**Who it is for**
- We build press-line automation for car-body and appliance stampers. They need sheets carried from one die to the next without turning them, and have little floor left between presses.

**Product**
- A seven-axis press transfer robot: a wall-mounted six-axis arm with a linear seventh axis at its wrist, which carries wide gripper tooling.

**Targets**
- Volume: 100 a year.
- Payload: 50 kg, tooling and sheet together, over the whole reach.
- Reach: wrist centre at least 3.1 m from the mounting axis.
- With the arm still, the tooling crosses at least 2.6 m, at 3.5 m/s or more.
- Seventh axis, centred: at most 2.4 m wide.
- What enters the die, without tooling: at most 280 mm high.
- Swing about the mounting axis: at least 330 degrees, to hang below it or park above it.
- Complete robot: at most 1,900 kg.
- Sheets placed repeatably within 1 mm.

**Safety**
- The seventh axis is caught from full speed with full load if its drive fails to stop it.
- When power or air fails, the arm stands still and the sheet stays held.

**Fits**
- Press upright or wall: M20 anchors on a 650 mm circle, two 16 mm dowels.
- Arm flange: ISO 9409-1-125-6-M10.
- Tooling: two round spigots of 44 mm, each with a 10 mm lock pin 20 mm inside the mouth.
- Supply: 400 V three-phase and 6 bar air. The control cabinet stands apart.

**Environment**
- Three shifts, indoors, behind the line's fence, in oil mist and metal dust.

**Our works**
- We weld, paint, machine, mould, cut sheet and assemble in house, and buy regularly from foundries, heat treaters, extruders, electronics assemblers and drive makers.

# The design

**What a sheet at the far end asks**

The hard case is 50 kg at the end of the cross travel. I allow 80 kg for the moving beam and 12 kg for the carriage. With the carriage 1.45 m out, the tooling 1.51 m and the beam's middle 0.725 m, the moment is (12 × 1.45 + 50 × 1.51 + 80 × 0.725) × 9.81 = 1,480 N m. The last joints feel this first. The shoulder feels the whole arm, and on a wall the first axis also lifts it sideways.

**Two short stages across the die**

A single-stage beam with 2.6 m of travel and a 450 mm carriage would be 3.05 m long, and the limit is 2.4 m. I therefore use two stages. A 2,000 mm beam runs 725 mm each way through a saddle, and a carriage below it moves twice as far: 2.9 m in all.

The beam is a hollow 6063 extrusion, 30 mm deep with 4 mm skins. A solid plate of 524 × 30 × 2,000 mm would weigh 85 kg before any rail is on it. Size 20 rails carry both stages. At full travel, with the load midway between the rails, a saddle block bears 1,480 / 0.34 / 2 + 350 = 2.5 kN, against a rating of 17.8 kN.

The motor stays on the saddle and drives a module 3 rack. Two 32 mm T10 belts, clamped to saddle and carriage, double the stroke. A second motor and gearbox on the carriage would put 20 kg more at 4 m/s, which is 160 J to catch, and would stand in the die opening.

At 2 m/s the 36 mm radius pinion turns at 530 rpm and the motor, through 5:1, at 2,650 of its 4,000 rpm. The rated thrust of 2,040 N moves about 370 kg, as felt at the rack, at 5.5 m/s².

**Catching the slide**

Beam, carriage, load and rotor hold about 740 J at full speed. Work ends at 725 mm, a switch cuts the drive at 733, and shock absorbers meet their strikers at 740. Two work at each end, rated for 620 J each. With the drive still pushing and the beam plumb, I estimate 1,060 J against their 1,240. Their built-in stops end the travel at 790 mm. If both belts break, a 30 × 20 mm rubber buffer can't catch the carriage's 62 × 4² / 2 = 500 J; a stronger stop is still to be drawn.

**Holding an arm off a wall**

J1 has an 11 kW motor, a 76:34 spur pair and a hollow 119:1 reducer. The motor gives 70 × 266 × 0.85 = 15,800 N m, and the reducer limits this to 15,000 lasting and 27,500 at peak. Stretched out level, the arm asks an estimated 23,700.

J2 with its motor straight on the 85:1 reducer would give 38 × 85 × 0.85 = 2,750 N m. Work asks an estimated 12,100. A 120:34 spur stage raises the drive to 9,690, and a nitrogen gas spring on a 110 mm crank takes off about 4,000. A counterweight on a 0.5 m lever would need 815 kg for that, which breaks the mass limit. With the arm overhead the spring works against the drive: an estimated 19,800 N m, under the 22,000 peak. The reducer's main bearings allow 37,000 N m of tilt, against an estimated 31,200.

J3 is a 6 kW motor in line with a 207:1 reducer: 6,680 N m rated and 12,250 at peak, for an estimated 7,680.

**Wrist drives behind the elbow**

Motors for J5 and J6 at the wrist would hang 26 kg at 1.73 m, or 440 N m more on J3. I put all three 3 kW wrist motors behind the elbow, where they help to balance the forearm. Three tubes, one inside another, carry the turning forward. Steady bearings at mid-length keep them from whirling. In the wrist, mitre gears turn the drives across, and two spur trains run side by side in one cheek.

| Axis | Rated, N m | Peak, N m | Worst, estimated |
|---|---|---|---|
| J4 | 1,740 | 3,100 | 1,970 |
| J5 | 1,670 | 3,000 | 1,970 |
| J6 | 1,090 | 1,960 | 1,490 |

**Iron, aluminium and gear steel at 100 a year**

Turret, upper arm, elbow and wrist are hollow and curved, and all but the arm hold gear rooms. Weldments would need many formed plates and much sealing. At this volume I cast them in ductile iron round cores, with about 1.5 degrees of draft and mostly 3 mm of stock on the seats. The base is plain cast iron. The forearm, and the adapter and stand that hold the rails 600 mm under the wrist centre, are A356, because their weight hangs far out.

Gears are hobbed or milled from 16MnCr5 and case-hardened. Spur flanks are then ground, and bevels lapped in pairs. Shafts are 42CrMo4, turned from bar or sawn from tube. Brackets, holders and guards are laser-cut plate, bent where needed. The beam is too long for our mills, so its rail seats are ground.

Motors, reducers, rails, bearings, belts, gas spring, absorbers, valves and ejectors are bought.

**Lines through the joints**

Power, signals and air pass through J1 in a tube of 84 mm bore. They lie loose for about 2.3 m, so 185 degrees of turn is 80 degrees a metre; the cables are rated for 180.

The wrist has no room inside: its innermost tube has a 15 mm bore. The tool's lines run outside in a 60 mm sleeve. A sprung slider on the forearm pays out 530 mm and draws it back with about 160 to 380 N. A switch stops the robot before the sleeve comes taut. Air tubes to the carriage follow the belts round the beam's end, so their length never changes.

**Order of building, and service**

Base, turret and J1 reducer come first, then shoulder, upper arm and the uncharged gas spring. The elbow is built on the bench with its four motors. Forearm, tubes and the finished wrist follow, then the beam unit, and last the lines. A slotted shim under the slide's drive case sets the rack mesh and draws out by its tab. Each grease bath has a nipple, and a plug that is taken out while it is filled.

**Check against the brief**

- 100 a year: the processes suit it; machine and assembly hours are still to be worked out. The special tooling is mainly casting patterns, core boxes, two extrusion dies, spline broaches and drill jigs.
- 50 kg over the whole reach: to be tested in motion; with the load's centre at a tool socket, every axis is estimated to stay under its peak. Missed as a lasting hold at the extremes, where J1 to J6 exceed their ratings. There the arm passes or stands on its brakes, which the controller closes at every such stop. Is that enough for your line? If not, J1 to J6 need larger drives.
- Reach: met, 720 + 1,075 + √(1,730² + 225²) = 3,540 mm against 3,100.
- Cross travel and speed: met by calculation, 2.9 m against 2.6 and 4 m/s against 3.5.
- Width: met, 2,160 of 2,400 mm over the end covers.
- Height in the die: met, 246 of 280 mm from rack teeth to carriage feet.
- Swing: met, 370 degrees against 330. The controller keeps the elbow's motors off J1's motor as J2 rises.
- Mass: met on an estimate of 1,690 kg against 1,900; the first robot is to be weighed.
- Sheets unturned, little floor: met; J4 to J6 turn back J1's swing, and the robot hangs on the wall.
- Placing within 1 mm: to be tested.
- Catching the slide: missed if both belts break, until the carriage has its stronger stop; otherwise to be tested. The absorbers' rating covers the estimate, but the supplier must confirm it for this mass and speed. Stopping in 50 mm also loads the wrist with about 80 × 40 × 0.64 + 62 × 80 × 0.75 = 5,800 N m, over J4's 3,100 peak: its reducer's emergency limit must be shown to bear this, or the stroke lengthened.
- Power or air failure: holding the arm is met by calculation; stopping it from full speed on the brakes alone is to be tested. J2's brake holds 90 × 300 = 27,000 N m against 19,800, and J1's 39,900 against 23,700; the other axes also have more in hand than J2. For the sheet, missed: the ejectors run from normally open ports and have non-return valves, but without air the hold lasts only as long as the tooling's cups stay tight. Before the robot is released to carry sheets, the tooling must therefore also have spring-closed clamps that hold your heaviest sheet with power, air or both cut off, and one more air tube from a spare valve to open them. Still to be worked out are the clamps' force and their places on your sheets, and the tube's way to the carriage, as the six tubes there now fill every groove of the rollers at the beam's end. The model has neither these clamps nor this tube.
- Wall, flange, tooling and supply fits: met, with M20 and 16 mm holes on 650 mm, a 125-6-M10 flange, sockets for 44 mm spigots and 10 mm pins, 400 V and 6 bar.
- Three shifts in oil and dust: to be tested. The gears of J1 to J6 run sealed, but rack, rails and belts run open.

Three more weak spots stay open. The outside sleeve limits how far the wrist axes can wind together, which must be worked out and set in the controller. Only the controller keeps the slide's motor off the forearm's hose channel beyond 25 degrees of J5, and that channel off the turret near the end of J3; hard stops or safety-rated limits must back it. The life of J1's twisting cables is unproven and needs an endurance test.

design.py (build123d, millimetres) builds the pieces and their assembly, and ends with product, the parts list, where each made piece names the folder of its shop programs. Its other words: bodies: what moves as one, the first standing still; joins: how the copies of a body hold; joints: a tree, each at 0 in the pose drawn; stops: copies that meet at the end of a range; loops: pins that close a linkage; couples: gears, screws, belts and cables; springs: their two ends; cables: drawn only; order: each copy with the way it comes from, and how far; show: about six seconds of the product at work; stands: false if it is held, hung or bolted down; mounted: what a wall, door or bench holds; yearly: how many are made in a year; spec: the ratings, loads, sizes and flows of such a product; drives: what moves each axis; tools: tool points with their payload; tolerances: datums, sizes and fits that matter, by piece. Part 1 of 7:

FILE: design.py
"""Seven-axis press transfer robot: a wall-mounted six-axis arm with a telescopic beam on its flange."""

import math
from bisect import bisect
from collections import defaultdict
from functools import cache
from itertools import accumulate, compress
from typing import NamedTuple

from build123d import *


# ---------------------------------------------------------------- how sizes are written

CUT, KEEP = Mode.SUBTRACT, Mode.INTERSECT
UP = (Align.CENTER, Align.CENTER, Align.MIN)
HERE, FLIP = Location(), Rot(180, 0, 0)
PITCH = {3: 0.5, 4: 0.7, 5: 0.8, 6: 1, 8: 1.25, 10: 1.5, 12: 1.75, 16: 2, 20: 2.5}
CLEAR = {3: 3.4, 4: 4.5, 5: 5.5, 6: 6.6, 8: 9, 10: 11, 12: 13.5, 16: 17.5, 20: 22}
HEAD = {3: (5.5, 2.5), 4: (7, 3), 5: (8.5, 4), 6: (10, 5), 8: (13, 6), 10: (16, 8), 12: (18, 10), 16: (24, 14), 20: (30, 17)}  # ISO 4762: head, key
SINK = {3: 6.5, 4: 8, 5: 10, 6: 11, 8: 15, 10: 18, 12: 20, 16: 26, 20: 33}  # counterbores


class Round(NamedTuple):
    """A turned shape along z from start: steps (diameter, up to z), or (diameter, diameter, up to z) for a cone."""
    outside: list
    inside: list = ()
    start: float = 0
    edge: float = 0.5


class Holes(NamedTuple):
    """Like holes; each place is a mouth, with z out of the metal."""
    places: list
    d: float
    depth: float
    pitch: float = 0
    blind: bool = False
    sink: tuple = ()
    ream: bool = False


class Seat(NamedTuple):
    """A machined round: a bore with a lead-in, depth under its mouth; or with no depth a face, cleared to rise."""
    at: Location
    d: float
    depth: float = 0
    rise: float = 14
    lead_in: bool = True


class Teeth(NamedTuple):
    """Involute teeth at 20 degrees, from z0 to z1, with one on +x."""
    module: float
    count: int
    z0: float = 0
    z1: float = 0
    lash: float = 0.15

    @property
    def tip(self):
        return self.module * (self.count + 2)

    @property
    def radius(self):
        return self.module * self.count / 2


class Mitre(NamedTuple):
    """A straight bevel gear of a 1:1 pair, with stub teeth at 25 degrees. Its apex is the origin, and its back lies along +z."""
    module: float
    count: int
    face: float
    back: float
    lash: float = 0.06


class Key(NamedTuple):
    """A parallel key to DIN 6885 A, with the depths of its seat in shaft and hub."""
    wide: float
    high: float
    long: float
    shaft: float
    hub: float


class Bent(NamedTuple):
    """A bent sheet: the corners of its middle line seen along an axis."""
    axis: str
    path: list
    thick: float
    radius: float
    low: float
    high: float


class Motor(NamedTuple):
    flange: float
    plate: float
    length: float
    cap: float
    plug: float
    pilot: float
    circle: float
    bolt: int
    shaft: float
    reach: float
    key: Key
    end_screw: int
    stator: float
    rotor: float


class Clamp(NamedTuple):
    """A hose clamp: its bore and that bore's height, the height of its screws' seats, and their distance."""
    bore: float
    centre: float
    grip: float
    pitch: float

    @property
    def screws(self):
        return grid(row(2, self.pitch), [0])


class Reducer(NamedTuple):
    """z runs from the output face to the input side; the case's flange lies from front to back."""
    flange: float
    spigot: float
    output: float
    length: float
    front: float
    back: float
    core: float
    o_ring: float
    case_bolts: tuple  # circle, count, thread
    output_bolts: tuple  # circle, angles, thread
    spigot_ring: int  # the O-ring round its rear spigot, where it stands in a link's grease
    through: bool = False


def polar(r, angle, centre=(0, 0)):
    return centre[0] + r * math.cos(math.radians(angle)), centre[1] + r * math.sin(math.radians(angle))


def ring(d, count, centre=(0, 0)):
    """A bolt circle: so many holes straddling the axes, or holes at the angles listed."""
    angles = [(k + 0.5) * 360 / count for k in range(count)] if isinstance(count, int) else count
    return [polar(d / 2, angle, centre) for angle in angles]


def row(count, pitch, middle=0):
    return [middle + (k - (count - 1) / 2) * pitch for k in range(count)]


def grid(first, second):
    return [(u, v) for u in first for v in second]


def toward(face):
    return Vector(*[int(face[0] + "1") * (axis == face[1]) for axis in "XYZ"])


def on(face, level, points):
    """Places on the face that looks along "+X", "-Z" and so on; points give the other two coordinates."""
    k = "XYZ".index(face[1])
    return [Plane((*p[:k], level, *p[k:]), (0, 1, 0) if k == 0 else (1, 0, 0), toward(face)).location for p in points]


def at(face, level, point=(0, 0)):
    return on(face, level, [point])[0]


def within(frame, places):
    return [frame * place for place in places]


def around(centre, points):
    return [(centre[0] + u, centre[1] + v) for u, v in points]


def radial(d, z, count):
    return [Rot(0, 0, 360 * (k + 0.5) / count) * at("+X", d / 2, (0, z)) for k in range(count)]


def tapped(places, size, depth, blind=True, pitch=0):
    return Holes(places, size, depth, pitch or PITCH[size], blind)


def cleared(places, size, depth, sink=0):
    return Holes(places, CLEAR[size], depth, sink=(SINK[size], sink) if sink else ())


def reamed(places, d, depth, blind=True):
    return Holes(places, d, depth, blind=blind, ream=True)


def mastering(frame, angle, r, z):
    """One of a pair of holes across a joint: a gauge's two pins enter them when the axis stands at its reference"""
    return reamed([frame * Rot(0, 0, angle) * at("+X", r + 2, (0, z))], 6, 12)


def relief(place, d, depth):
    """A plain bore under a seat."""
    return Seat(place, d, depth, lead_in=False)


def flange_back(inside, outside, z):
    """The ring that is turned off the back of a cast flange, for its screws' heads."""
    return Round([(outside, z)], [(inside, z)], z - 6, 0)


def thirds(*angles):
    """Bolts in three groups, between a reducer's crankshafts."""
    return tuple(middle + a for middle in (60, 180, 300) for a in angles)


def case_bolts(reducer, face, level):
    return on(face, level, ring(*reducer.case_bolts[:2]))


def output_bolts(reducer, face, level):
    return on(face, level, ring(*reducer.output_bolts[:2]))


def motor_bolts(motor, face, level):
    return on(face, level, ring(motor.circle, 4))


def sliding(d):
    """A pilot that slides into a bore of that size."""
    return round(d - 0.08 - d / 4000, 2)


def spigot(d, face, length):
    """Corners (radius, z) of a turned pilot, from its root to its chamfered tip."""
    r, tip = sliding(d) / 2, face + length
    return [(r, face), (r, tip - math.copysign(LEAD_IN, length)), (r - LEAD_IN, tip)]


def recess(d, face, depth):
    """Corners of a turned seat, from its floor to its chamfered mouth."""
    return [(d / 2, face + depth), (d / 2, face + math.copysign(LEAD_IN, depth)), (d / 2 + LEAD_IN, face)]


def grown(circles, by):
    return [(u, v, r + by) for u, v, r in circles]


# ---------------------------------------------------------------- axes and links

SHOULDER_OUT, SHOULDER_DROP, SHOULDER_SIDE = 600, 720, 130  # J2 from the wall, under J1, and the arm's plane beside J1
UPPER_ARM, ELBOW_OFFSET, FOREARM, FLANGE_OUT = 1075, 225, 1730, 215
UPPER_ARM_FALL, FOREARM_FALL = 9, 44  # degrees below level, as it stands
RAIL_Z, WRIST_OVER_RAIL = 220, 600
ARM_FACE = 125  # the upper arm's inner face, right of the arm's plane
STROKE, BEAM_SET = 740, -25  # each stage each way, until the shock absorbers are met; the beam stands a little to the left

RANGES = {"J1": (-185, 185), "J2": (-74, 126), "J3": (-70, 120), "J4": (-360, 360), "J5": (-171, 79), "J6": (-360, 360), "J7": (-STROKE - BEAM_SET, STROKE - BEAM_SET)}

WRIST_Z = RAIL_Z + WRIST_OVER_RAIL
FORE = Pos(0, 0, WRIST_Z) * Rot(FOREARM_FALL, 0, 0)  # y runs from the wrist centre to the elbow, z is the forearm's top
TILT = Pos(0, 0, WRIST_Z)
SADDLE = Pos(0, 0, RAIL_Z)
BEAM, CARRIAGE = SADDLE * Pos(BEAM_SET, 0, 0), SADDLE * Pos(2 * BEAM_SET, 0, 0)
ELBOW = (FOREARM, -ELBOW_OFFSET)
J3_POINT = (FORE * Pos(0, *ELBOW)).position
J2_POINT = J3_POINT + Vector(0, *polar(UPPER_ARM, UPPER_ARM_FALL))
ARM = Plane(J2_POINT + Vector(ARM_FACE, 0, 0), J3_POINT - J2_POINT, (1, 0, 0)).location  # x runs from J2 to J3
WALL = Pos(J2_POINT + Vector(-SHOULDER_SIDE, SHOULDER_OUT, SHOULDER_DROP)) * Rot(90, 0, 0)  # z is J1, out of the wall
SHOULDER = (-SHOULDER_DROP, SHOULDER_OUT)

STOCK, DRAFT = 3, 1.5  # castings
LEAN = math.tan(math.radians(DRAFT))
LEAD_IN = 0.8  # at the mouth of each milled bore
TIGHT, SLIP = 0.012, 0.012  # bearing seats: k5 and M7 where a ring is pressed, g5 and H7 where it slides
FLOAT = 0.4  # one bearing of each pair has this much room behind it, and its outer ring slides
PILOT = 6  # a reducer's output in its link
TOOLING = 8  # holes that hold a casting on the machine's table, and drain it
NIPPLE, NIPPLE_PITCH = 8, 1  # each grease bath has a nipple, and a plug that is taken out while it is filled

# ---------------------------------------------------------------- bought units

KEY_6, KEY_8, KEY_8_SHORT = Key(6, 6, 16, 3.5, 2.8), Key(8, 7, 32, 4, 3.3), Key(8, 7, 20, 4, 3.3)
KEY_10, KEY_10_SHORT, KEY_14 = Key(10, 8, 50, 5, 3.3), Key(10, 8, 40, 5, 3.3), Key(14, 9, 50, 5.5, 3.8)
LARGE = Motor(174, 18, 235, 78, 34, 114.3, 200, 12, 35, 70, KEY_10, 10, 158, 112)
LONG = LARGE._replace(length=400)  # J1 lifts the whole arm sideways
SMALL = Motor(130, 12, 180, 44, 14, 110, 145, 8, 24, 50, KEY_8, 8, 116, 80)
MOTOR_NAMES = {LONG: "Long", LARGE: "Large", SMALL: "Small"}
MOTOR_SHOULDER, MOTOR_SPIGOT, MOTOR_O_RING = 6, 4, {LONG: 122, LARGE: 122, SMALL: 118}
O_CORD, O_GROOVE, SPIGOT_GROOVE = 3, (4, 2.4), 12
GEARBOX_LENGTH, GEARBOX_RATIO, GEARBOX_END = 120, 5, SMALL._replace(flange=104, pilot=90, circle=120, shaft=32, reach=58, key=KEY_10_SHORT)
R1 = Reducer(600, 530, 470, 170, 105, 145, 150, 360, (566, 18, 16), (410, thirds(-27, -9, 9, 27), 16), 525)
R2 = Reducer(485, 430, 350, 215, 145, 190, 70, 200, (458, 24, 12), (236, thirds(*row(5, 18)), 16), 425)  # with the arm swung overhead, it bears weight and balancer together
R2_MOMENT = 37000  # N m that its wide main bearings allow
R3 = Reducer(325, 284, 245, 135, 52, 86, 60, 145, (304, 16, 12), (180, thirds(-33, -11, 11, 33), 16), 279)
R4 = Reducer(250, 208, 200, 118, 30, 100, 75, 145, (230, 12, 10), (176, (54, 78, 102, 126, 234, 258, 282, 306), 10), 203)
R5 = Reducer(208, 179, 150, 66, 22, 44, 45, 132, (193, 12, 8), (112, thirds(-20, 0, 20), 12), 174, True)  # its output bolts start in the grease, so its O-ring lies round them
R6 = Reducer(190, 160, 140, 64, 20, 43, 36, 62, (175, 12, 8), (112, tuple(middle + a for middle in range(60, 360, 60) for a in (-10, 10)), 10), 155)
RATIOS = {1: 119, 2: 85, 3: 207, 4: 97, 5: 113, 6: 51}
CARRIER_BACK = 0.8  # of a reducer's length; the spur gears lie behind it
B6209, B6914, B6911, B6908 = (45, 85, 19), (70, 100, 16), (55, 80, 13), (40, 62, 12)  # bore, outside, width
B6804, B6205, B6204, B3309 = (20, 32, 7), (25, 52, 15), (20, 47, 14), (45, 100, 39.7)
B6805, B6710, B6008, B6004, B6201 = (25, 37, 7), (50, 62, 6), (40, 68, 15), (20, 42, 12), (12, 32, 10)
SEAL_100, SEAL_70, SEAL_70_SLIM = (100, 120, 12), (70, 90, 10), (70, 85, 7)
SEAL_55, SEAL_42, SEAL_20 = (55, 90, 10), (42, 72, 8), (20, 30, 5)
SEAL_75, SEAL_60 = (75, 95, 10), (60, 75, 8)
CLIP_20, CLIP_45, CLIP_68 = (19, 24, 1.2), (42.5, 51, 1.75), (61, 71, 2.5)  # inside, outside, thickness as fitted
SNAP_25, SNAP_50 = (24.1, 27.5, 1.2), (49.1, 52.5, 1.2)
SHIM = (37, 46.9, 0.5)  # DIN 988
LOCK_WASHER = (6.8, 11.8, 1.6)  # DIN 127 B, pressed flat
WASHERS = {8: (8.4, 27, 3), 10: (10.5, 44, 3), 16: (17, 62, 5)}
BELT_8M, BELT_T10 = (8, 20, 1.9, 0.7, 3.4), (10, 32, 1.1, 0.9, 2.4)  # pitch, width, back, land, tooth
HARNESS_CLAMP, HOSE_CLAMP, GUIDE_CLAMP, CLAMP_LENGTH = Clamp(44, 33, 48, 74), Clamp(60, 35, 52, 76), Clamp(70, 42, 62, 88), 56
GROMMETS = {"Arm grommet": (44, 39, 22), "Saddle grommet": (32, 28, 20), "Carriage grommet": (32, 28, 8)}  # hole, bore, length

# ---------------------------------------------------------------- base and J1

BASE_D, BASE_FOOT, BASE_TOP, BASE_CEILING, TUBE_SEAT, TUBE_GRIP = 700, 32, 170, 124, 150, 20
BASE_DRUM = [(0, 20), (292, 20), (258, 178, 4), (232, 178), (231, 173), (168, 173), (164, 153, 3), (0, 153)]  # radius, z, fillet
BASE_ROOM = [(0, -STOCK), (280, -STOCK), (252, BASE_CEILING, 20), (0, BASE_CEILING)]
BASE_RIB, BASE_RIBS = [(270, 20), (342, 20), (340, 40), (262, 150)], (-45, 0, 45, 90, 135, 180, 225)
ANCHORS, WALL_DOWELS = ring(650, (22.5, 67.5, 112.5, 157.5, 202.5, 240, 300, 337.5)), ring(650, (11.25, 191.25))
BOX_Y, BOX_SIZE, BOX_TOP, BOX_RIM, BOX_DUCT = -392, 216, 104, 20, 84  # the connector box under the drum
PLATE_SCREWS, PLATE_THICK, CONNECTOR_HOLE = grid(row(2, 190), row(3, 95, BOX_Y)), 5, 52
CONNECTORS, AIR_INLET, BATTERY_AT, EARTH_AT = grid(row(2, 84), [BOX_Y - 40]), (0, BOX_Y + 11), (0, BOX_Y + 58), (-62, BOX_Y + 11)
CONNECTOR_SCREWS, BATTERY_SCREWS = ring(74, 4), grid(row(2, 124), [0])
CABLE_CLAMP, CABLE_CLAMP_SIZE = Clamp(25, 64, 70, 42), (121, 30, 82)  # rubber-lined halves, on the duct's ceiling; a bore lies in line with each socket and with the air inlet
CABLE_CLAMP_AT = at("-Z", BOX_DUCT, (0, -285))
CABLE_CLAMP_HOLES = [cleared(on("+Z", CABLE_CLAMP_SIZE[2], CABLE_CLAMP.screws), 6, CABLE_CLAMP_SIZE[2], CABLE_CLAMP_SIZE[2] - CABLE_CLAMP.grip),
                     Holes(on("+Y", CABLE_CLAMP_SIZE[1] / 2, [(x, CABLE_CLAMP.centre) for x, _ in (AIR_INLET, *CONNECTORS)]), CABLE_CLAMP.bore, CABLE_CLAMP_SIZE[1])]
J1_LOOPS = [  # air, power and signals: from that clamp round the base's room, and into the cable tube
    [(65, -105, 31), (135, 60, 41), (110, 175, 44), (30, 240, 45), (-70, 240, 45), (-195, 160, 41), (-245, 50, 38), (-219, -29, 38), (-146, -69, 44), (-67, -57, 67), (-12, -14, 124), (-5, -5, 306)],
    [(20, -120, 18), (110, 35, 15), (100, 155, 15), (35, 215, 15), (-85, 215, 15), (-190, 140, 16), (-225, 35, 16), (-185, -50, 13), (-94, -78, 20), (-20, -47, 48), (17, 4, 116), (-5, 25, 299)],
    [(105, -85, 17), (150, 70, 15), (115, 185, 15), (15, 250, 15), (-100, 240, 15), (-218, 145, 14), (-258, 17, 14), (-225, -65, 16), (-145, -105, 27), (-50, -80, 60), (12, -23, 119), (23, -6, 305)],
]
R1_AT, J1_MARK = at("+Z", BASE_TOP), 120
BASE_CUTS = [
    Seat(at("-Z", 0, (0, -50)), 980),
    Seat(at("+Z", BASE_TOP + 5), 540), Seat(at("+Z", BASE_TOP + 5), R1.output, 5),
    Seat(at("+Z", TUBE_SEAT), 150, rise=8), Seat(at("+Z", TUBE_SEAT), 99, TUBE_GRIP), relief(at("+Z", TUBE_SEAT - TUBE_GRIP), 92, 7),
]
BASE_HOLES = [
    cleared(on("+Z", BASE_FOOT, ANCHORS), 20, BASE_FOOT, 2),
    cleared(output_bolts(R1, "-Z", BASE_CEILING), 16, BASE_TOP - BASE_CEILING, 2),
    tapped(on("+Z", BOX_TOP, PLATE_SCREWS), 6, 12), tapped(within(CABLE_CLAMP_AT, on("+Z", 0, CABLE_CLAMP.screws)), 6, 12),
    reamed(on("+Z", BASE_FOOT, WALL_DOWELS), 16, BASE_FOOT, False), mastering(R1_AT, J1_MARK, 262, -10),
]
BASE_TOOLING = [Holes(on("+Z", TUBE_SEAT + STOCK, ring(250, 4)), NIPPLE, 30, NIPPLE_PITCH)]  # plugged afterwards
PLATE_FACE = BOX_TOP + PLATE_THICK
PLATE_HOLES = [
    cleared(on("+Z", PLATE_FACE, PLATE_SCREWS), 6, PLATE_THICK),
    tapped(on("+Z", PLATE_FACE, [p for centre in CONNECTORS for p in around(centre, CONNECTOR_SCREWS)]), 4, PLATE_THICK, False),
    tapped(on("+Z", PLATE_FACE, around(BATTERY_AT, BATTERY_SCREWS)), 4, PLATE_THICK, False),
    cleared(on("+Z", PLATE_FACE, [EARTH_AT]), 6, PLATE_THICK), Holes(on("+Z", PLATE_FACE, [AIR_INLET]), 20.5, PLATE_THICK),
    Holes(on("+Z", PLATE_FACE, CONNECTORS), CONNECTOR_HOLE, PLATE_THICK), Holes(on("+Z", PLATE_FACE, [BATTERY_AT]), 12, PLATE_THICK),
]
TUBE_LENGTH, TUBE_BORE, TUBE_GROOVE, BELL_CATCH = 326, 84, 86, 8
CABLE_TUBE = Round([(99.09, TUBE_GRIP + 2), (SEAL_100[0] - 0.06, TUBE_LENGTH)],
                   [(TUBE_BORE, BELL_CATCH), (TUBE_GROOVE, 2 * BELL_CATCH), (TUBE_BORE, TUBE_LENGTH - 2 * BELL_CATCH), (TUBE_GROOVE, TUBE_LENGTH - BELL_CATCH), (TUBE_BORE, TUBE_LENGTH)], edge=1)
CABLE_BELL = [(39, -15), (41.5, -15), (42.5, -BELL_CATCH), (41.8, -BELL_CATCH), (41.8, 0), (45.5, 0), (45.5, 8), (50, 10), (50, 14), (39, 14, 10)]
CABLE_BELLS = at("-Z", TUBE_SEAT - TUBE_GRIP), at("+Z", TUBE_SEAT - TUBE_GRIP + TUBE_LENGTH)  # one snaps into each end of the tube, so that no cable slides over an edge
LARGE_PINION_TEETH = Teeth(3, 34, 21, 66)
LARGE_PINION = Round([(56, 21), (LARGE_PINION_TEETH.tip, 66)], [(LARGE.shaft, 66)])
J1_WHEEL_Z, J1_WHEEL_SCREWS, J1_WHEEL_PILOT, J1_HOLLOW = 390, ring(134, 8), 116, 106
J1_TEETH = Teeth(3, 76, 0, 32)
J1_WHEEL = Round([(J1_TEETH.tip, 32)], [(J1_WHEEL_PILOT, 14), (190, 32)])
J1_WHEEL_HOLES = [cleared(on("+Z", 14, J1_WHEEL_SCREWS), 8, 14)]
J1_MOTOR_ANGLE = -55
J1_MOTOR = polar(J1_TEETH.radius + LARGE_PINION_TEETH.radius, J1_MOTOR_ANGLE)

# ---------------------------------------------------------------- turret and J2

DISC_R, DISC_FACE, DISC_WALL, TURRET_PARTING = 370, 446, 16, 385
TURRET_BACK, J1_MOTOR_FACE = BASE_TOP + R1.back, 450
DISC = [(0, TURRET_BACK - STOCK), (300, TURRET_BACK - STOCK, 3), (302, 345, 8), (DISC_R - 1, 347, 14), (DISC_R, TURRET_PARTING), (DISC_R - 2, DISC_FACE, 14), (0, DISC_FACE)]
DISC_ROOM = [(0, 285), (260, 285), (262, 362), (DISC_R - DISC_WALL, 364, 8), (DISC_R - DISC_WALL, DISC_FACE - DISC_WALL, 8), (0, DISC_FACE - DISC_WALL)]
J1_MOTOR_AT = Pos(*J1_MOTOR, J1_MOTOR_FACE) * Rot(0, 0, J1_MOTOR_ANGLE + 180) * FLIP
BARREL_R, BARREL_WALL, GEAR_FACE, GEAR_FLOOR = 205, 13, -350, -280
CHEEK_FACE, CHEEK_FLANK = -338, (-272, -92)  # the cheek's left face; and from where to where it flows into the barrel
BARREL_STOCK = 15  # on both of its ends, at the parting
J2_TEETH = Teeth(3, 120, 32, 63)
J2_MOTOR = (SHOULDER[0] + J2_TEETH.radius + LARGE_PINION_TEETH.radius, SHOULDER[1])
R2_AT, J2_MARK = at("-X", SHOULDER_SIDE + ARM_FACE + PILOT, SHOULDER), 180
R2_SEAT = SHOULDER_SIDE + ARM_FACE + PILOT - R2.back
R2_RIM, R2_RIM_THICK = 250, 84  # the barrel widens to take the reducer
J2_BATH, J2_COVER_THICK, J2_COVER_RING, J2_LEDGE = 35, 12, 360, 340  # a cover, screwed to a ledge, shuts the reducer's grease off from the dry barrel
J2_COVER_AT, J2_COVER_SCREWS = at("+X", R2_SEAT - J2_BATH - J2_COVER_THICK, SHOULDER), ring(400, 12)
J2_COVER_CUTS = [Seat(at("-Z", 0), SEAL_70[1], SEAL_70[2]), relief(at("-Z", SEAL_70[2]), 80, J2_COVER_THICK - SEAL_70[2] + 1)]
J2_COVER_HOLES = [cleared(on("+Z", J2_COVER_THICK, J2_COVER_SCREWS), 6, J2_COVER_THICK)]
J2_NIPPLES = Holes([R2_AT * Rot(0, 0, angle) * at("+X", R2_RIM, (0, R2.back + J2_BATH - 5)) for angle in (-30, -150)], NIPPLE, R2_RIM - R2.spigot / 2 + 1, NIPPLE_PITCH)
GEAR_CASE = [(-901, TURRET_PARTING, 30), (-378, TURRET_PARTING, 30), (*J2_MOTOR, 135), (*SHOULDER, BARREL_R)]  # side outlines, as circles
BARREL_END = [*[(y, TURRET_PARTING, 40) for y in row(2, 432, SHOULDER[0])], (*SHOULDER, R2_RIM)]
FOOT_ROOM = [(-934, TURRET_PARTING + 5, 24), (-878, TURRET_PARTING + 5, 24), (-934, 460, 22)]  # cores out the outer corner of that end
BARREL_WEB = [(-898, TURRET_PARTING, 26), (-300, TURRET_PARTING, 26), (-305, 414, 26), (-520, 560, 92), (*SHOULDER, BARREL_R - 7)]
BARREL_CHEEK = [(-901, TURRET_PARTING, 32), (96, TURRET_PARTING, 32), (88, 416, 26), (*J2_MOTOR, 137), (*SHOULDER, BARREL_R + 2)]
COVER_THICK, COVER_FLANGE, COVER_PARTING, GEAR_RIM = 25, 12, GEAR_FACE - 8, 16
CROWN_OUTLINE = [(-859, 425, 70), (-420, 425, 70), *GEAR_CASE[2:]]
COVER_CROWN = [(18, COVER_FLANGE - 1), (23, 17), (36, 21), (58, COVER_THICK - 2)]  # in from its outline, and up from its joint
COVER_PADS, COVER_DIMPLE = [(SHOULDER, 138), (J2_MOTOR, 116)], (16, 6)  # under bearing cap and motor; inside, dimples take the heads of the screws that hold it to be faced
MOTOR_THREAD, MOTOR_BOSS = 15, 25  # the large motors' screws end blind, short of the grease
COVER_SCREWS = [*ring(2 * BARREL_R - GEAR_RIM, [80, 115, 150, 180], SHOULDER), *ring(270 - GEAR_RIM, [10, 70], J2_MOTOR),
                (-920, 480), (-360, 480), *grid(row(4, 165, -640), [TURRET_PARTING - 22])]
COVER_DOWELS = [polar(BARREL_R - GEAR_RIM / 2, 132, SHOULDER), (-475, TURRET_PARTING - 22)]
RIM_BOSSES = [(-313, y, z) for y, z in ((-325, 696), (-424, 738), *grid(row(2, 104, SHOULDER[0]), [810]))]  # x, y, top: seats for the user's equipment
PLATE_PAD, PLATE_PAD_HIGH, CLIP_SCREWS = (row(2, 36, -296), row(2, 36, 144)), 6, grid([-88], (5, -80))  # on the disc: a seat for the rating plate, and threads for a cable clip
CAP_SCREWS = ring(228, 8)
J2_BEARING_FACE, J2_SEAL_SEAT = -285, 10
J2_SEAL_BACK = J2_BEARING_FACE + B6209[2] + J2_SEAL_SEAT
ANCHOR, ANCHOR_R, ANCHOR_FACE, PIN_SCREWS, PIN_PILOT = (-200, TURRET_PARTING), 62, SHOULDER_SIDE + ARM_FACE + 130, ring(98, 8), 25  # the balancer's boss
ANCHOR_ROOM = [(0, 240), (20, 240), (20, 290), (34, 305), (34, ANCHOR_FACE - 26, 10), (0, ANCHOR_FACE - 26)]
ANCHOR_WEB, ANCHOR_WEB_THICK = [(R2_SEAT - 16, -430), (R2_SEAT + 14, -430), (372, -235), (250, -255), (R2_SEAT - 16, -345)], 24
JUNCTION_FEET, JUNCTION_SEAT, JUNCTION_BOX = grid(row(2, 160), [TURRET_PARTING]), 372, (140, 170, 110)
JUNCTION_AT = at("+Y", JUNCTION_SEAT, (0, TURRET_PARTING))
JUNCTION_SCREWS = [(x, 0) for x, _ in JUNCTION_FEET]
CABLE_BRACKET = Bent("X", [(-44, DISC_FACE + 2.5), (136, DISC_FACE + 2.5), (136, DISC_FACE + 36)], 5, 7.5, 270, 520)  # it holds the arm's harness clear of the turret
CABLE_BRACKET_OUTLINE = [(270, 15, 8), (292, 92, 8), (352, 100), (402, 120), (402, 140), (520, 140), (520, 92, 6), (468, 40, 6), (430, 26, 6), (378, -44, 8), (305, -44, 8)]
CABLE_BRACKET_SCREWS, CABLE_BRACKET_FACE = [(290, 20), (310, 75), (325, -22)], DISC_FACE + CABLE_BRACKET.thick
HARNESS_CLAMP_AT = at("+Z", CABLE_BRACKET_FACE, (412, 66)) * Rot(0, 0, 70)
CABLE_BRACKET_HOLES = [cleared(on("+Z", CABLE_BRACKET_FACE, CABLE_BRACKET_SCREWS), 6, CABLE_BRACKET.thick),
                       tapped(within(HARNESS_CLAMP_AT, on("+Z", 0, HARNESS_CLAMP.screws)), 6, CABLE_BRACKET.thick, False)]
TURRET_NIPPLES = [(-20, 228), (-95, -215)]
TURRET_DATUMS = [Seat(at("-X", GEAR_FACE, (-640, 490)), 690, rise=20), Seat(at("-X", 4 - DISC_R, (0, 396)), 190)]  # the gear case's face, and a flat on the disc
TURRET_CUTS = [
    Seat(at("-Z", TURRET_BACK), 660), Seat(at("-Z", TURRET_BACK), R1.spigot, 44),
    Seat(at("+Z", J1_MOTOR_FACE, J1_MOTOR), 252), Seat(at("+Z", J1_MOTOR_FACE), 170),
    Seat(at("+Z", J1_MOTOR_FACE, J1_MOTOR), LARGE.pilot, 26), Seat(at("+Z", J1_MOTOR_FACE), SEAL_100[1], SEAL_100[2]),
    relief(at("+Z", J1_MOTOR_FACE - SEAL_100[2]), 106, 10),
    Seat(at("-X", J2_BEARING_FACE, SHOULDER), 150, rise=8), Seat(at("-X", J2_BEARING_FACE, SHOULDER), B6209[1], B6209[2]),
    Seat(at("-X", J2_BEARING_FACE + B6209[2], SHOULDER), SEAL_42[1], J2_SEAL_SEAT), relief(at("-X", J2_SEAL_BACK, SHOULDER), 60, 8),
    Seat(at("+X", R2_SEAT, (SHOULDER[0], 540)), 640, rise=20), Seat(at("+X", R2_SEAT, SHOULDER), R2.spigot, J2_BATH + J2_COVER_THICK),
    Seat(at("+X", ANCHOR_FACE, ANCHOR), 160),
]
TURRET_HOLES = [
    tapped(within(R1_AT, case_bolts(R1, "-Z", R1.back)), 16, 28),
    tapped(within(J1_MOTOR_AT, motor_bolts(LARGE, "-Z", 0)), 12, MOTOR_THREAD),
    tapped(within(R2_AT, case_bolts(R2, "-Z", R2.back)), 12, 23),
    tapped(on("-X", GEAR_FACE, COVER_SCREWS), 8, 18),
    tapped(within(at("+X", ANCHOR_FACE, ANCHOR), on("+Z", 0, PIN_SCREWS)), 12, 26), reamed([at("+X", ANCHOR_FACE, ANCHOR)], PIN_PILOT, 10),
    tapped(on("+Y", JUNCTION_SEAT, JUNCTION_FEET), 8, 12), tapped(on("+Z", DISC_FACE, CABLE_BRACKET_SCREWS), 6, 10),
    *[tapped(on("+Z", z, [(x, y)]), 12, 16) for x, y, z in RIM_BOSSES], tapped(on("+Z", DISC_FACE, CLIP_SCREWS), 8, 8),
    mastering(R1_AT, J1_MARK, 301, 160), mastering(R2_AT, J2_MARK, R2_RIM, R2.back + 20),
    tapped(within(J2_COVER_AT, on("+Z", 0, J2_COVER_SCREWS)), 6, 10), J2_NIPPLES,
    reamed(on("-X", GEAR_FACE, COVER_DOWELS), 8, 10),
]
TURRET_TOOLING = [
    Holes(on("+Z", DISC_FACE, TURRET_NIPPLES), NIPPLE, DISC_WALL, NIPPLE_PITCH),
    Holes(on("-X", GEAR_FLOOR, ring(290, 8, SHOULDER)), NIPPLE, BARREL_WALL, NIPPLE_PITCH),  # plugged afterwards
    *[Holes(on(face, z, grid((-170, R2_SEAT - R2_RIM_THICK - 22), row(2, 50, SHOULDER[0]))), TOOLING, 28) for face, z in (("-Z", TURRET_PARTING - 32), ("+Z", SHOULDER_OUT + BARREL_R))],
]
CAP_AT = at("-X", GEAR_FACE - COVER_THICK, SHOULDER)
J2_MOTOR_AT = at("+X", GEAR_FACE - COVER_THICK, J2_MOTOR) * Rot(0, 0, 180)
CAP_PILOT = 130
COVER_NIPPLES = [(-860, 430), (-420, 430)]
COVER_CUTS = [Seat(at("+X", GEAR_FACE, (-640, 490)), 690), Seat(at("-X", GEAR_FACE - COVER_THICK, (-615, SHOULDER_OUT)), 530),
              Seat(CAP_AT, CAP_PILOT, COVER_THICK + 1), Seat(J2_MOTOR_AT * FLIP, LARGE.pilot, COVER_THICK + 1)]
COVER_HOLES = [
    cleared(on("-X", GEAR_FACE - COVER_FLANGE, COVER_SCREWS), 8, COVER_FLANGE, 1.5),
    tapped(within(CAP_AT, on("+Z", 0, CAP_SCREWS)), 10, 17),
    tapped(within(J2_MOTOR_AT, motor_bolts(LARGE, "-Z", 0)), 12, MOTOR_THREAD),
    tapped(on("-X", GEAR_FACE - COVER_CROWN[-1][1], COVER_NIPPLES), NIPPLE, COVER_CROWN[-1][1] - COVER_DIMPLE[1], False, NIPPLE_PITCH),
    reamed(on("-X", GEAR_FACE - COVER_FLANGE, COVER_DOWELS), 8, COVER_FLANGE, False),
]
BEARING_CAP = Round([(sliding(CAP_PILOT), 0), (265, 26), (196, 184, 48)], [(B6209[1], 22 + FLOAT), (72, 28)], -8, 1)
BEARING_CAP_HOLES = [cleared(on("+Z", 26, CAP_SCREWS), 10, 26)]
J2_SHAFT_START = GEAR_FACE - COVER_THICK - 22  # its outer end, in the cap's bearing
J2_SPLINE = Teeth(1.5, 22, 417, 457)
J2_SHAFT = Round([(45 + TIGHT, 19), (49.98, 82), (56, 112), (45 + TIGHT, 131), (SEAL_42[0], 150), (SEAL_42[0], 40, 154), (40, J2_SPLINE.z0 - 21), (29, J2_SPLINE.z0), (J2_SPLINE.tip, J2_SPLINE.z1)])
J2_KEY_Z = 51
J2_WHEEL = Round([(54, 6), (84, J2_TEETH.z0), (J2_TEETH.tip, J2_TEETH.z1)], [(50, J2_TEETH.z1)])
J2_WHEEL_HOLES = [Holes(on("+Z", J2_TEETH.z1, ring(d, n)), 48, J2_TEETH.z1 - J2_TEETH.z0) for d, n in ((150, 6), (268, 12))]


ARM_PARTING, ARM_WALL, HUB_FLOOR = 52, 13, 34
ARM_ROWS = [(70, -158, 158, 10, 82, 4), (200, -150, 158, 10, 86, 4.5), (330, -136, 155, 10, 110, 4.5), (520, -110, 140, 10, 124, 4.5), (800, -110, 122, 10, 112, 4), (930, -117, 124, 10, 92, 4),
            (1020, -132, 132, 10, 82, 4)]
SHOULDER_HUB, ELBOW_HUB = (0, 185, 85, 140, 22), (UPPER_ARM, 160, 90, 112, 18)  # x, radius, height, mouth's radius, lip
R2_IN_ARM = ARM.inverse() * WALL * R2_AT
R3_AT, J3_MARK = at("-X", ARM_FACE + PILOT, ELBOW), 112.5
R3_IN_ARM = ARM.inverse() * FORE * R3_AT
CRANK, CRANK_THICK = 110, 25  # the pin stands on the arm's line, so that the balancer's moment follows the weight's
CRANK_PLATE, CRANK_SCREWS, CRANK_DOWELS = 356, ring(322, row(14, 22.5, 180)), ring(322, (90, 270))
ELBOW_CAP_SCREWS = ring(262, 6)
ARM_PORTS = [Plane(mouth, (0, 0, 1), (0, -1, 0)).location for mouth in ((330, -143, 48), (800, -112, ARM_PARTING))]
ARM_CUTS = [cut for (x, r, high, mouth, lip), reducer in ((SHOULDER_HUB, R2), (ELBOW_HUB, R3)) for cut in (
    Seat(at("-Z", 0, (x, 0)), 2 * r + 20), Seat(at("-Z", 0, (x, 0)), reducer.output, PILOT), Seat(at("+Z", high, (x, 0)), 2 * r + 20, rise=46))]
ARM_HOLES = [
    cleared(within(R2_IN_ARM, output_bolts(R2, "-Z", PILOT - HUB_FLOOR)), 16, HUB_FLOOR, 2),
    cleared(within(R3_IN_ARM, output_bolts(R3, "-Z", PILOT - HUB_FLOOR)), 16, HUB_FLOOR, 2),
    tapped(on("+Z", SHOULDER_HUB[2], CRANK_SCREWS), 12, SHOULDER_HUB[4], False),
    tapped(within(Pos(UPPER_ARM, 0), on("+Z", ELBOW_HUB[2], ELBOW_CAP_SCREWS)), 6, ELBOW_HUB[4], False),
    Holes(ARM_PORTS, GROMMETS["Arm grommet"][0], 48),
    mastering(R2_IN_ARM, J2_MARK, SHOULDER_HUB[1], -14), mastering(R3_IN_ARM, J3_MARK, ELBOW_HUB[1], -14),
    reamed(on("+Z", SHOULDER_HUB[2], CRANK_DOWELS), 12, SHOULDER_HUB[4], False),
]
ARM_TOOLING = [Holes(on(face, z, grid((260, 860), row(2, 130))), TOOLING, 60) for face, z in (("+Z", 126), ("-Z", 0))]
CRANK_FACE = SHOULDER_HUB[2] + CRANK_THICK
CRANK_AT = at("+Z", CRANK_FACE, (CRANK, 0))
CRANK_HOLES = [
    cleared(on("+Z", CRANK_FACE, CRANK_SCREWS), 12, CRANK_THICK, 12.5),
    tapped(within(CRANK_AT, on("+Z", 0, PIN_SCREWS)), 12, CRANK_THICK, False),
    reamed(on("+Z", CRANK_FACE, CRANK_DOWELS), 12, CRANK_THICK, False),
    reamed([CRANK_AT], PIN_PILOT, CRANK_THICK, False),
]
ELBOW_CAP = Round([(298, 8), (236, 150, 16)], [(200, 5)], edge=1)
ELBOW_CAP_HOLES = [cleared(on("+Z", 8, ELBOW_CAP_SCREWS), 6, 8)]
ROD_END = (50, 40, 52, 62, 36, 3, 40)  # bore, width, eye's radius, shoulder, thread, pitch, thread's length
UPPER_PIN, LOWER_PIN = WALL * at("+X", ANCHOR_FACE, ANCHOR), ARM * CRANK_AT
PIN_FLANGE, LOWER_SHOULDER = 22, 90
UPPER_SHOULDER = round(LOWER_SHOULDER + LOWER_PIN.position.X - UPPER_PIN.position.X)
CRANK_PIN, ANCHOR_PIN = (Round([(sliding(PIN_PILOT), 0), (122, PIN_FLANGE), (74, 60, z), (ROD_END[0], z + ROD_END[1] - 1)], [], -8, 1) for z in (LOWER_SHOULDER, UPPER_SHOULDER))
CRANK_PIN_HOLES, ANCHOR_PIN_HOLES = ([cleared(on("+Z", PIN_FLANGE, PIN_SCREWS), 12, PIN_FLANGE), tapped(on("+Z", pin.outside[-1][-1], [(0, 0)]), 16, 30)] for pin in (CRANK_PIN, ANCHOR_PIN))
UPPER_EYE, LOWER_EYE = ((pin * Pos(0, 0, z + ROD_END[1] / 2)).position for pin, z in ((UPPER_PIN, UPPER_SHOULDER), (LOWER_PIN, LOWER_SHOULDER)))
BALANCER = Plane(LOWER_EYE, (1, 0, 0), UPPER_EYE - LOWER_EYE).location  # z runs from the crank to the anchor
BALANCER_SPAN = (LOWER_EYE - UPPER_EYE).length
GAS_CYLINDER = Round([(90, 130, 16), (130, 318), (130, 110, 330)], [(0, 52), (80, 296), (50, 330)], edge=1)  # its jacket holds the nitrogen: it pulls with 48 kN, and 4,000 N m at J2, as the arm stands
GAS_ROD_LENGTH = 306
GAS_ROD = Round([(79.94, 30), (49.94, GAS_ROD_LENGTH)], edge=1)
GAS_THREADS = [[tapped(on(face, z, [(0, 0)]), ROD_END[4], ROD_END[6] + 5, False, ROD_END[5])] for face, z in (("-Z", 0), ("+Z", GAS_ROD_LENGTH))]

# ---------------------------------------------------------------- elbow, J3 and the wrist's drives

ELBOW_FRONT, ELBOW_BACK, ELBOW_WALL, ELBOW_BARREL, J3_MOTOR_FACE = 1100, 1910, 12, 172, -80

ELBOW_ROWS = [(1112, -116, 116, -116, 116, 2), (1170, -124, 124, -116, 116, 2.3), (1280, -160, 130, -104, 104, 3), (1420, -250, 142, -80, 84, 4),
              (1560, -322, 150, -70, 72, 4), (1720, -322, 142, -70, 70, 4), (1800, -250, 124, -70, 70, 3.5), (1868, -98, 104, -70, 70, 3)]  # y, then z and x from and to
R3_SEAT = ARM_FACE + PILOT - R3.back
J4_PINION_TEETH, J4_TEETH = Teeth(2, 49, 39, 61), Teeth(2, 86, 76, 96)
J4_MOTOR, J5_MOTOR = (-J4_PINION_TEETH.radius - J4_TEETH.radius, 0), (0, -144)
CHAMBER, CHAMBER_RIM, CHAMBER_FLOOR = [(0, 0, 112), (*J4_MOTOR, 78)], 16, 1876
CHAMBER_SCREWS = [*ring(208, [-105, -55, -5, 45, 105]), *ring(140, [105, 180, 255], J4_MOTOR)]
CHAMBER_DOWELS = [*ring(208, [75]), *ring(140, [218], J4_MOTOR)]
J4_BEARING_FLOOR = CHAMBER_FLOOR + 4 - B6914[2]
CHAMBER_NIPPLES = grid([-160], row(2, 60))
J3_NIPPLES = ring(212, (-90, 0), ELBOW)
FOREARM_BOLTS, FOREARM_PILOT, FOREARM_FLANGE_R = ring(230, 12), 190, 128
CHANNEL_PAD, CHANNEL_PAD_R = (1520, -215), 62
CHANNEL_BOLTS = ring(80, 4, CHANNEL_PAD)
ELBOW_STEPS = [  # its top rises in hollow, faceted steps: y from and to, half width, shoulder, half width of the flat, top, radius of the edges
    (1305, 1460, 90, 90, 46, 144, 6), (1420, 1690, 94, 112, 62, 156, 6), (1655, 1730, 98, 104, 44, 166, 60), (1700, 1762, 102, 106, 46, 174, 60)]
ELBOW_GABLE, ELBOW_GABLE_Y = [(60, -40), (108, 10, 8), (108, 100, 8), (0, 208, 10)], (1750, 1770)
TOP_BOSSES = [(0, 1610, 160), *[(x, 1455, 159) for x in row(2, 84)], *[(x, 1345, 148) for x in row(2, 52)]]  # x, y, top: seats for the user's equipment
ELBOW_RIB, ELBOW_RIB_ENDS = ((1106, 1130), (10, 172)), (-124, 30)  # the cross bracket on its flange: y and z; x
ELBOW_CUTS = [
    Seat(at("-Y", ELBOW_FRONT), 280), Seat(at("-Y", ELBOW_FRONT), FOREARM_PILOT, 10),
    Seat(at("+Y", ELBOW_BACK, (-50, 0)), 350), Seat(at("+Y", CHAMBER_FLOOR + 4), 140, rise=8), Seat(at("+Y", CHAMBER_FLOOR + 4), B6914[1], B6914[2]),
    Seat(at("+Y", J4_BEARING_FLOOR), SEAL_70[1], SEAL_70[2] + 1), relief(at("+Y", J4_BEARING_FLOOR - SEAL_70[2] - 1), 80, 5),
    Seat(at("+X", R3_SEAT, ELBOW), 2 * ELBOW_BARREL + 4, rise=80), Seat(at("+X", R3_SEAT, ELBOW), R3.spigot, 52),
    Seat(at("-X", J3_MOTOR_FACE, ELBOW), 262, rise=8), Seat(at("-X", J3_MOTOR_FACE, ELBOW), LARGE.pilot, 26),
    Seat(at("-X", J3_MOTOR_FACE, CHANNEL_PAD), 140, rise=8),
]
ELBOW_HOLES = [
    tapped(on("-Y", ELBOW_FRONT, FOREARM_BOLTS), 10, 18),
    tapped(on("+Y", ELBOW_BACK, CHAMBER_SCREWS), 6, 14),
    tapped(within(R3_AT, case_bolts(R3, "-Z", R3.back)), 12, 24),
    tapped(within(at("-X", J3_MOTOR_FACE, ELBOW), motor_bolts(LARGE, "+Z", 0)), 12, MOTOR_THREAD),
    tapped(on("-X", J3_MOTOR_FACE, CHANNEL_BOLTS), 12, 23),
    *[tapped(on("+Z", z, [(x, y)]), 10, 20, False) for x, y, z in TOP_BOSSES],
    mastering(R3_AT, J3_MARK, ELBOW_BARREL, 101), reamed(on("+Y", ELBOW_BACK, CHAMBER_DOWELS), 6, 8),
    Holes(on("-X", J3_MOTOR_FACE, J3_NIPPLES), NIPPLE, MOTOR_BOSS, NIPPLE_PITCH),
]
ELBOW_TOOLING = [
    Holes(on("-Y", CHAMBER_FLOOR - 24, CHAMBER_NIPPLES), NIPPLE, 24, NIPPLE_PITCH),
    *[Holes(on(face, int(face[0] + "100"), [(1330, -90), (1345, 65), (1630, 80), (1450, -170)]), TOOLING, 60) for face in ("+X", "-X")],
]
J4_PINION = Round([(42, J4_PINION_TEETH.z0), (J4_PINION_TEETH.tip, J4_PINION_TEETH.z1)], [(SMALL.shaft, 45), (32, J4_PINION_TEETH.z1)])
J4_SPLINE, J5_SPLINE, J6_SPLINE, SPLINE_LENGTH = Teeth(1.5, 44, lash=0.06), Teeth(1.5, 28, lash=0.06), Teeth(1, 16, lash=0.03), 30
SPLINE_LEAD_IN, SPLINE_DEPTH, SPLINE_SPARE = 2, 24, 4  # a sleeve that is broached right through is welded to each end of a tube, which begins this far beyond the male spline
SLEEVE_LENGTH = SPLINE_LENGTH + SPLINE_SPARE
J4_WHEEL_START, J4_HOLLOW = 1808, 54
J4_WHEEL = Round([(J4_SPLINE.tip, SPLINE_LENGTH), (61, 40), (70 + TIGHT, 72), (78, J4_TEETH.z0), (J4_TEETH.tip, J4_TEETH.z1), (78, 102), (70 + TIGHT, 125.5)], [(J4_HOLLOW, 60), (J4_HOLLOW + 2, 125.5)])
PLATE_BACK, BOX_BACK, BOX_CAVITY = 1950, 2005, 32
PLATE_DEPTH, BOX_DEPTH, BOX_FOOT = PLATE_BACK - ELBOW_BACK, BOX_BACK - PLATE_BACK, J5_MOTOR[1] - 68
GEAR_PLATE = [(0, 0, 112), (J4_MOTOR[0] - 40, 40, 38), (J4_MOTOR[0] - 40, -40, 38), (-74, BOX_FOOT + 16, 16), (74, BOX_FOOT + 16, 16)]
BELT_BOX = [(side * x, z, r) for side in (-1, 1) for x, z, r in [(68, 68, 22), (68, -70, 10), (90, -90, 10), (90, BOX_FOOT, 16)][::-side]]
BELT_ROOM = [(0, 0, 53), (*J5_MOTOR, 53)]
BOX_SCREWS, BOX_DOWELS = grid(row(2, 120), row(3, 100, J5_MOTOR[1] / 2)), [(60, -22), (-60, -122)]
J4_SEAL_MOUTH = ELBOW_BACK + B6914[2] + FLOAT
GEAR_PLATE_CUTS = [
    Seat(at("-Y", ELBOW_BACK), B6914[1], B6914[2] + FLOAT), Seat(at("+Y", PLATE_BACK), B6911[1], B6911[2]), relief(at("+Y", PLATE_BACK - B6911[2]), 74, 8),
    Seat(at("-Y", J4_SEAL_MOUTH), SEAL_70_SLIM[1], SEAL_70_SLIM[2]), Seat(at("+Y", PLATE_BACK, J4_MOTOR), SMALL.pilot, PLATE_DEPTH + 1),
]
GEAR_PLATE_HOLES = [
    cleared(on("+Y", PLATE_BACK, CHAMBER_SCREWS), 6, PLATE_DEPTH, 7), tapped(on("+Y", PLATE_BACK, BOX_SCREWS), 6, 16),
    tapped(within(at("+Y", PLATE_BACK, J4_MOTOR), motor_bolts(SMALL, "+Z", 0)), 8, 18),
    reamed(on("-Y", ELBOW_BACK, CHAMBER_DOWELS), 6, 9), reamed(on("+Y", PLATE_BACK, BOX_DOWELS), 6, 8),
]
BELT_BOX_CUTS = [
    Seat(at("-Y", PLATE_BACK + BOX_CAVITY), B6911[1], 11 + FLOAT), Seat(at("+Y", BOX_BACK), SMALL.pilot, 6), relief(at("+Y", BOX_BACK - 6), 74, 8),
    Seat(at("+Y", BOX_BACK, J5_MOTOR), 108, BOX_DEPTH - BOX_CAVITY + 1),
]
MOTOR_PLATE, MOTOR_PLATE_SCREWS, MOTOR_PLATE_TRAVEL = (180, 136, 10), grid(row(2, 150), row(2, 80)), 3  # J5's motor slides on it to tighten the belt
MOTOR_PLATE_AT = at("+Y", BOX_BACK, J5_MOTOR)
MOTOR_PLATE_HOLES = [tapped(motor_bolts(SMALL, "+Z", MOTOR_PLATE[2]), 8, MOTOR_PLATE[2], False), Holes(on("+Z", MOTOR_PLATE[2], [(0, 0)]), SMALL.pilot + 0.5, MOTOR_PLATE[2])]
BELT_BOX_HOLES = [
    cleared(on("+Y", BOX_BACK, BOX_SCREWS), 6, BOX_DEPTH, 7), tapped(within(at("+Y", BOX_BACK), motor_bolts(SMALL, "+Z", 0)), 8, 16),
    tapped(within(MOTOR_PLATE_AT, on("+Z", 0, MOTOR_PLATE_SCREWS)), 8, 18), reamed(on("-Y", PLATE_BACK, BOX_DOWELS), 6, 9),
]
BELT_HUB_START, BELT_HUB_KEY_Z, HUB_PULLEY, REAR_TEETH = 1892, 75, 26, 36
BELT_HUB = Round([(J5_SPLINE.tip, SPLINE_LENGTH), (37, 44), (55 + TIGHT, 58), (62, 62), (55 + TIGHT, 101)], [(28, 48), (40, 101)])
COUPLING_START, COUPLING_SCREW_Z, COUPLING_KEYWAY, COUPLING_UNDERCUT = BOX_BACK - 102, 84, (56, 96), 31
COUPLING = Round([(J6_SPLINE.tip, SPLINE_LENGTH), (13, 42), (37, 96)], [(0, 47), (SMALL.shaft, 49), (COUPLING_UNDERCUT, COUPLING_KEYWAY[0]), (SMALL.shaft, 96)])
COUPLING_HOLES = [tapped(on("-X", -18.5, [(0, COUPLING_SCREW_Z)]), 5, 8, False)]

# ---------------------------------------------------------------- forearm and wrist

J4_FACE, CROSS = 300, 200  # the J4 reducer's output, and the cross axis of the bevel gears, behind the wrist centre
R4_AT = at("+Y", J4_FACE)
FOREARM_START, FOREARM_SEAT = J4_FACE + R4.back, 196
FOREARM_LENGTH, FOREARM_FLANGE = ELBOW_FRONT - FOREARM_START, 26
FOREARM_OUTSIDE = [(125, 0), (125, 34, 4), (118, 70, 20), (FOREARM_SEAT / 2, 110, 40), (FOREARM_SEAT / 2, 262, 4), (110, 268, 4), (110, 290, 4), (103, 298, 6),
                   (102, 668, 3), (FOREARM_FLANGE_R, 672, 3), (FOREARM_FLANGE_R, FOREARM_LENGTH)]  # radius, z, fillet
FOREARM_SPIGOT = spigot(FOREARM_PILOT, FOREARM_LENGTH, 8)
J4_BATH, J4_COVER_SEAT, J4_COVER_THICK = 29, 204, 12  # a pressed cover shuts the reducer's grease off from the dry forearm
J4_COVER = Round([(J4_COVER_SEAT + 0.09, J4_COVER_THICK)], [(SEAL_75[1], SEAL_75[2]), (85, J4_COVER_THICK)], edge=1)
FOREARM_BORE = recess(J4_COVER_SEAT, J4_BATH, J4_COVER_THICK) + recess(R4.spigot, 0, J4_BATH)
FOREARM_BACK = flange_back(210, 260, FOREARM_LENGTH - FOREARM_FLANGE)
FOREARM_INSIDE = [(86, FOREARM_LENGTH + 8), (86, 660, 20), (91, 630, 20), (91, 320, 20), (87, 280, 20), (87, 105, 30), (99, 60, 20), (99, J4_BATH + J4_COVER_THICK)]
FOREARM_PAD_R, FOREARM_PAD_WIDE, FOREARM_PAD_ENDS = 107, 66, (280, 570)  # along its top, for the user's equipment
J4_NIPPLES = Holes(radial(2 * FOREARM_OUTSIDE[0][0], J4_BATH - 5.5, 2), NIPPLE, 22, NIPPLE_PITCH)
FOREARM_HOLES = [
    tapped(case_bolts(R4, "-Z", 0), 10, 24),
    cleared(on("-Z", FOREARM_LENGTH - FOREARM_FLANGE, FOREARM_BOLTS), 10, FOREARM_FLANGE),
    *[tapped([Rot(0, 0, a) * at("+X", FOREARM_PAD_R, (0, z)) for a in (-102, -78)], 8, 17, False) for z in (330, 500)],
    mastering(HERE, 0, FOREARM_OUTSIDE[0][0], 20), J4_NIPPLES,
]
LARGE_BEVEL, SMALL_BEVEL = Mitre(4, 20, 12, 46), Mitre(3.5, 16, 10, 34)
# After hardening, the flanks of the spur gears are ground to ISO 1328 grade 5, and the bevel gears are lapped, and kept, in pairs
J6_OUTPUT = FLANGE_OUT - 17
R6_AT = at("+Z", -J6_OUTPUT)
J6_PINION_TEETH, J6_INPUT_TEETH = Teeth(2, 17, 124, 138, 0.08), Teeth(2, 25, 60, 74, 0.08)
J6_OFFSET = J6_PINION_TEETH.radius + J6_INPUT_TEETH.radius  # the last pair of bevels stands so far to the right, to leave room for J5's reducer
R5_FACE = 3
R5_SQUARE = at("-X", R5_FACE)
R5_AT, J5_MARK = R5_SQUARE * Rot(0, 0, FOREARM_FALL - 30), 270  # so that its output bolts straddle J6's bevel gear
CROSS_TEETH, WRIST_IDLER_TEETH, BEND_TEETH = (Teeth(2, count, 0, 12, 0.08) for count in (40, 50, 60))  # two like trains run side by side from the cross axis to J5's
J5_TRAIN, J6_TRAIN, TRAIN_END = 65, 80, 95  # left of the middle: where each begins, and where the bearings follow
WRIST_IDLER_Y, J5_TRAIN_END = BEND_TEETH.radius + WRIST_IDLER_TEETH.radius, J5_TRAIN + CROSS_TEETH.z1
DRUM_R, DRUM_FACE, DOME_FACE, COVER_SPIGOT = 110, R5_FACE - R5.back, -104, 8
WRIST_ARM = [(-42, 0), (-55, 64, 10), (-102, 64, 14), (-110, 0)]  # half of the section between drum and neck: x, z, fillet
TRAIN_ROOM, TRAIN_WALLS = [(0, 0, 55), (CROSS, 0, 55)], (-96, -61)
CROSS_R, CROSS_CHAMBER, CROSS_MOUTH, CROSS_BOSS = 57, 94, 88, 41
WRIST_FLANGE_R, WRIST_FLANGE_Y, STUD_END = 118, 282, 10.5
WRIST_STUD = (R4.output_bolts[2], 45)  # the wrist hangs on these studs of class 12.9, with nuts of class 12: thread and length
NECK = [(0, CROSS), (54, CROSS), (100, 242, 8), (100, 258, 3), (76, 261, 3), (76, WRIST_FLANGE_Y), (0, WRIST_FLANGE_Y)]  # taper, second ring, and the groove in which J4's nuts lie
WRIST_BACK, NECK_CORE, NECK_SEAL = flange_back(156, 240, WRIST_FLANGE_Y), 41, J4_FACE - B3309[2] - SEAL_55[2] - 1
BEVEL_BACK, BEVEL_KEY_Z, BEVEL_CAP_FACE, BEVEL_CAP_SCREWS = 46, 35, 66, ring(62, 4)  # from the apex of each cross bevel
CROSS_AT, BEND_AT = at("-X", 0, (CROSS, 0)), at("-X", J6_OFFSET)
NECK_CAP_AT, TILT_CAP_AT = (apex * at("-Z", -BEVEL_CAP_FACE) for apex in (CROSS_AT, BEND_AT))
DOME_AT, DOME_SCREWS, CROSS_CAP_AT, CROSS_CAP_SCREWS = at("-X", DOME_FACE), ring(200, 8), at("-X", DOME_FACE, (CROSS, 0)), ring(100, 6)
NECK_GUARD_Z, NECK_GUARD_THICK, NECK_GUARD_SCREWS = 67, 12, grid(row(2, 72), [196])
WRIST_CUTS = [
    Seat(DOME_AT, 2 * DRUM_R + 16), Seat(DOME_AT, R5.spigot, COVER_SPIGOT + 1), Seat(CROSS_CAP_AT, 120), Seat(CROSS_CAP_AT, CROSS_MOUTH, COVER_SPIGOT + 1),
    Seat(at("+X", DRUM_FACE), 2 * DRUM_R + 8), Seat(at("+X", DRUM_FACE), R5.spigot, R5.length - R5.back + 1),
    Seat(NECK_CAP_AT, 2 * CROSS_BOSS + 4, rise=36), Seat(NECK_CAP_AT, B6204[1], BEVEL_CAP_FACE - BEVEL_BACK + 1),
    Seat(at("+Y", J4_FACE + 5), 260), Seat(at("+Y", J4_FACE + 5), R4.output, 5), Seat(at("+Y", J4_FACE), B3309[1] - TIGHT, B3309[2]),
    Seat(at("+Y", J4_FACE - B3309[2]), SEAL_55[1], SEAL_55[2] + 1), relief(at("+Y", NECK_SEAL), 86, 16),
]
IDLER_PIN = reamed([at("-X", DOME_FACE, (WRIST_IDLER_Y, 0))], B6201[0], 51)
WRIST_HOLES = [
    cleared(within(R4_AT, output_bolts(R4, "+Z", 0)), 10, J4_FACE - WRIST_FLANGE_Y),
    tapped(within(R5_AT, case_bolts(R5, "-Z", R5.back)), 8, 14),
    tapped(within(DOME_AT, on("+Z", 0, DOME_SCREWS)), 6, 13), tapped(within(CROSS_CAP_AT, on("+Z", 0, CROSS_CAP_SCREWS)), 5, COVER_SPIGOT, False),
    tapped(within(NECK_CAP_AT, on("+Z", 0, BEVEL_CAP_SCREWS)), 5, 10), tapped(on("+Z", NECK_GUARD_Z, NECK_GUARD_SCREWS), 6, 10),
    mastering(R4_AT, 0, WRIST_FLANGE_R, -8), mastering(R5_AT, J5_MARK, DRUM_R, R5.back + 12), IDLER_PIN,
]
WRIST_TOOLING = [Holes(on(face, x, grid([133], row(2, 84))), NIPPLE, 12, NIPPLE_PITCH) for face, x in (("-X", -106), ("+X", -49))]  # then they take nipple and plugs
DOME_FLANGE = 10
DOME_OUTSIDE = [(DRUM_R, 0), (DRUM_R - 0.4, DOME_FLANGE, 3), (92, DOME_FLANGE + 1, 2), (89, 32, 26), (68, 50, 20), (55, 52, 3), (53, 63, 7), (31, 64, 3), (29, 72, 4), (0, 72)]  # radius, z, fillet
DOME_CUP = [(0, 59), (15, 59, 6), (17, TRAIN_END + DOME_FACE + B6004[2] + FLOAT)]  # behind the bearing
DOME_INSIDE = [(29, -COVER_SPIGOT), (31, 48, 5), (46, 46, 5), (62, 38, 15), (77, 22, 20), (79, -COVER_SPIGOT)]
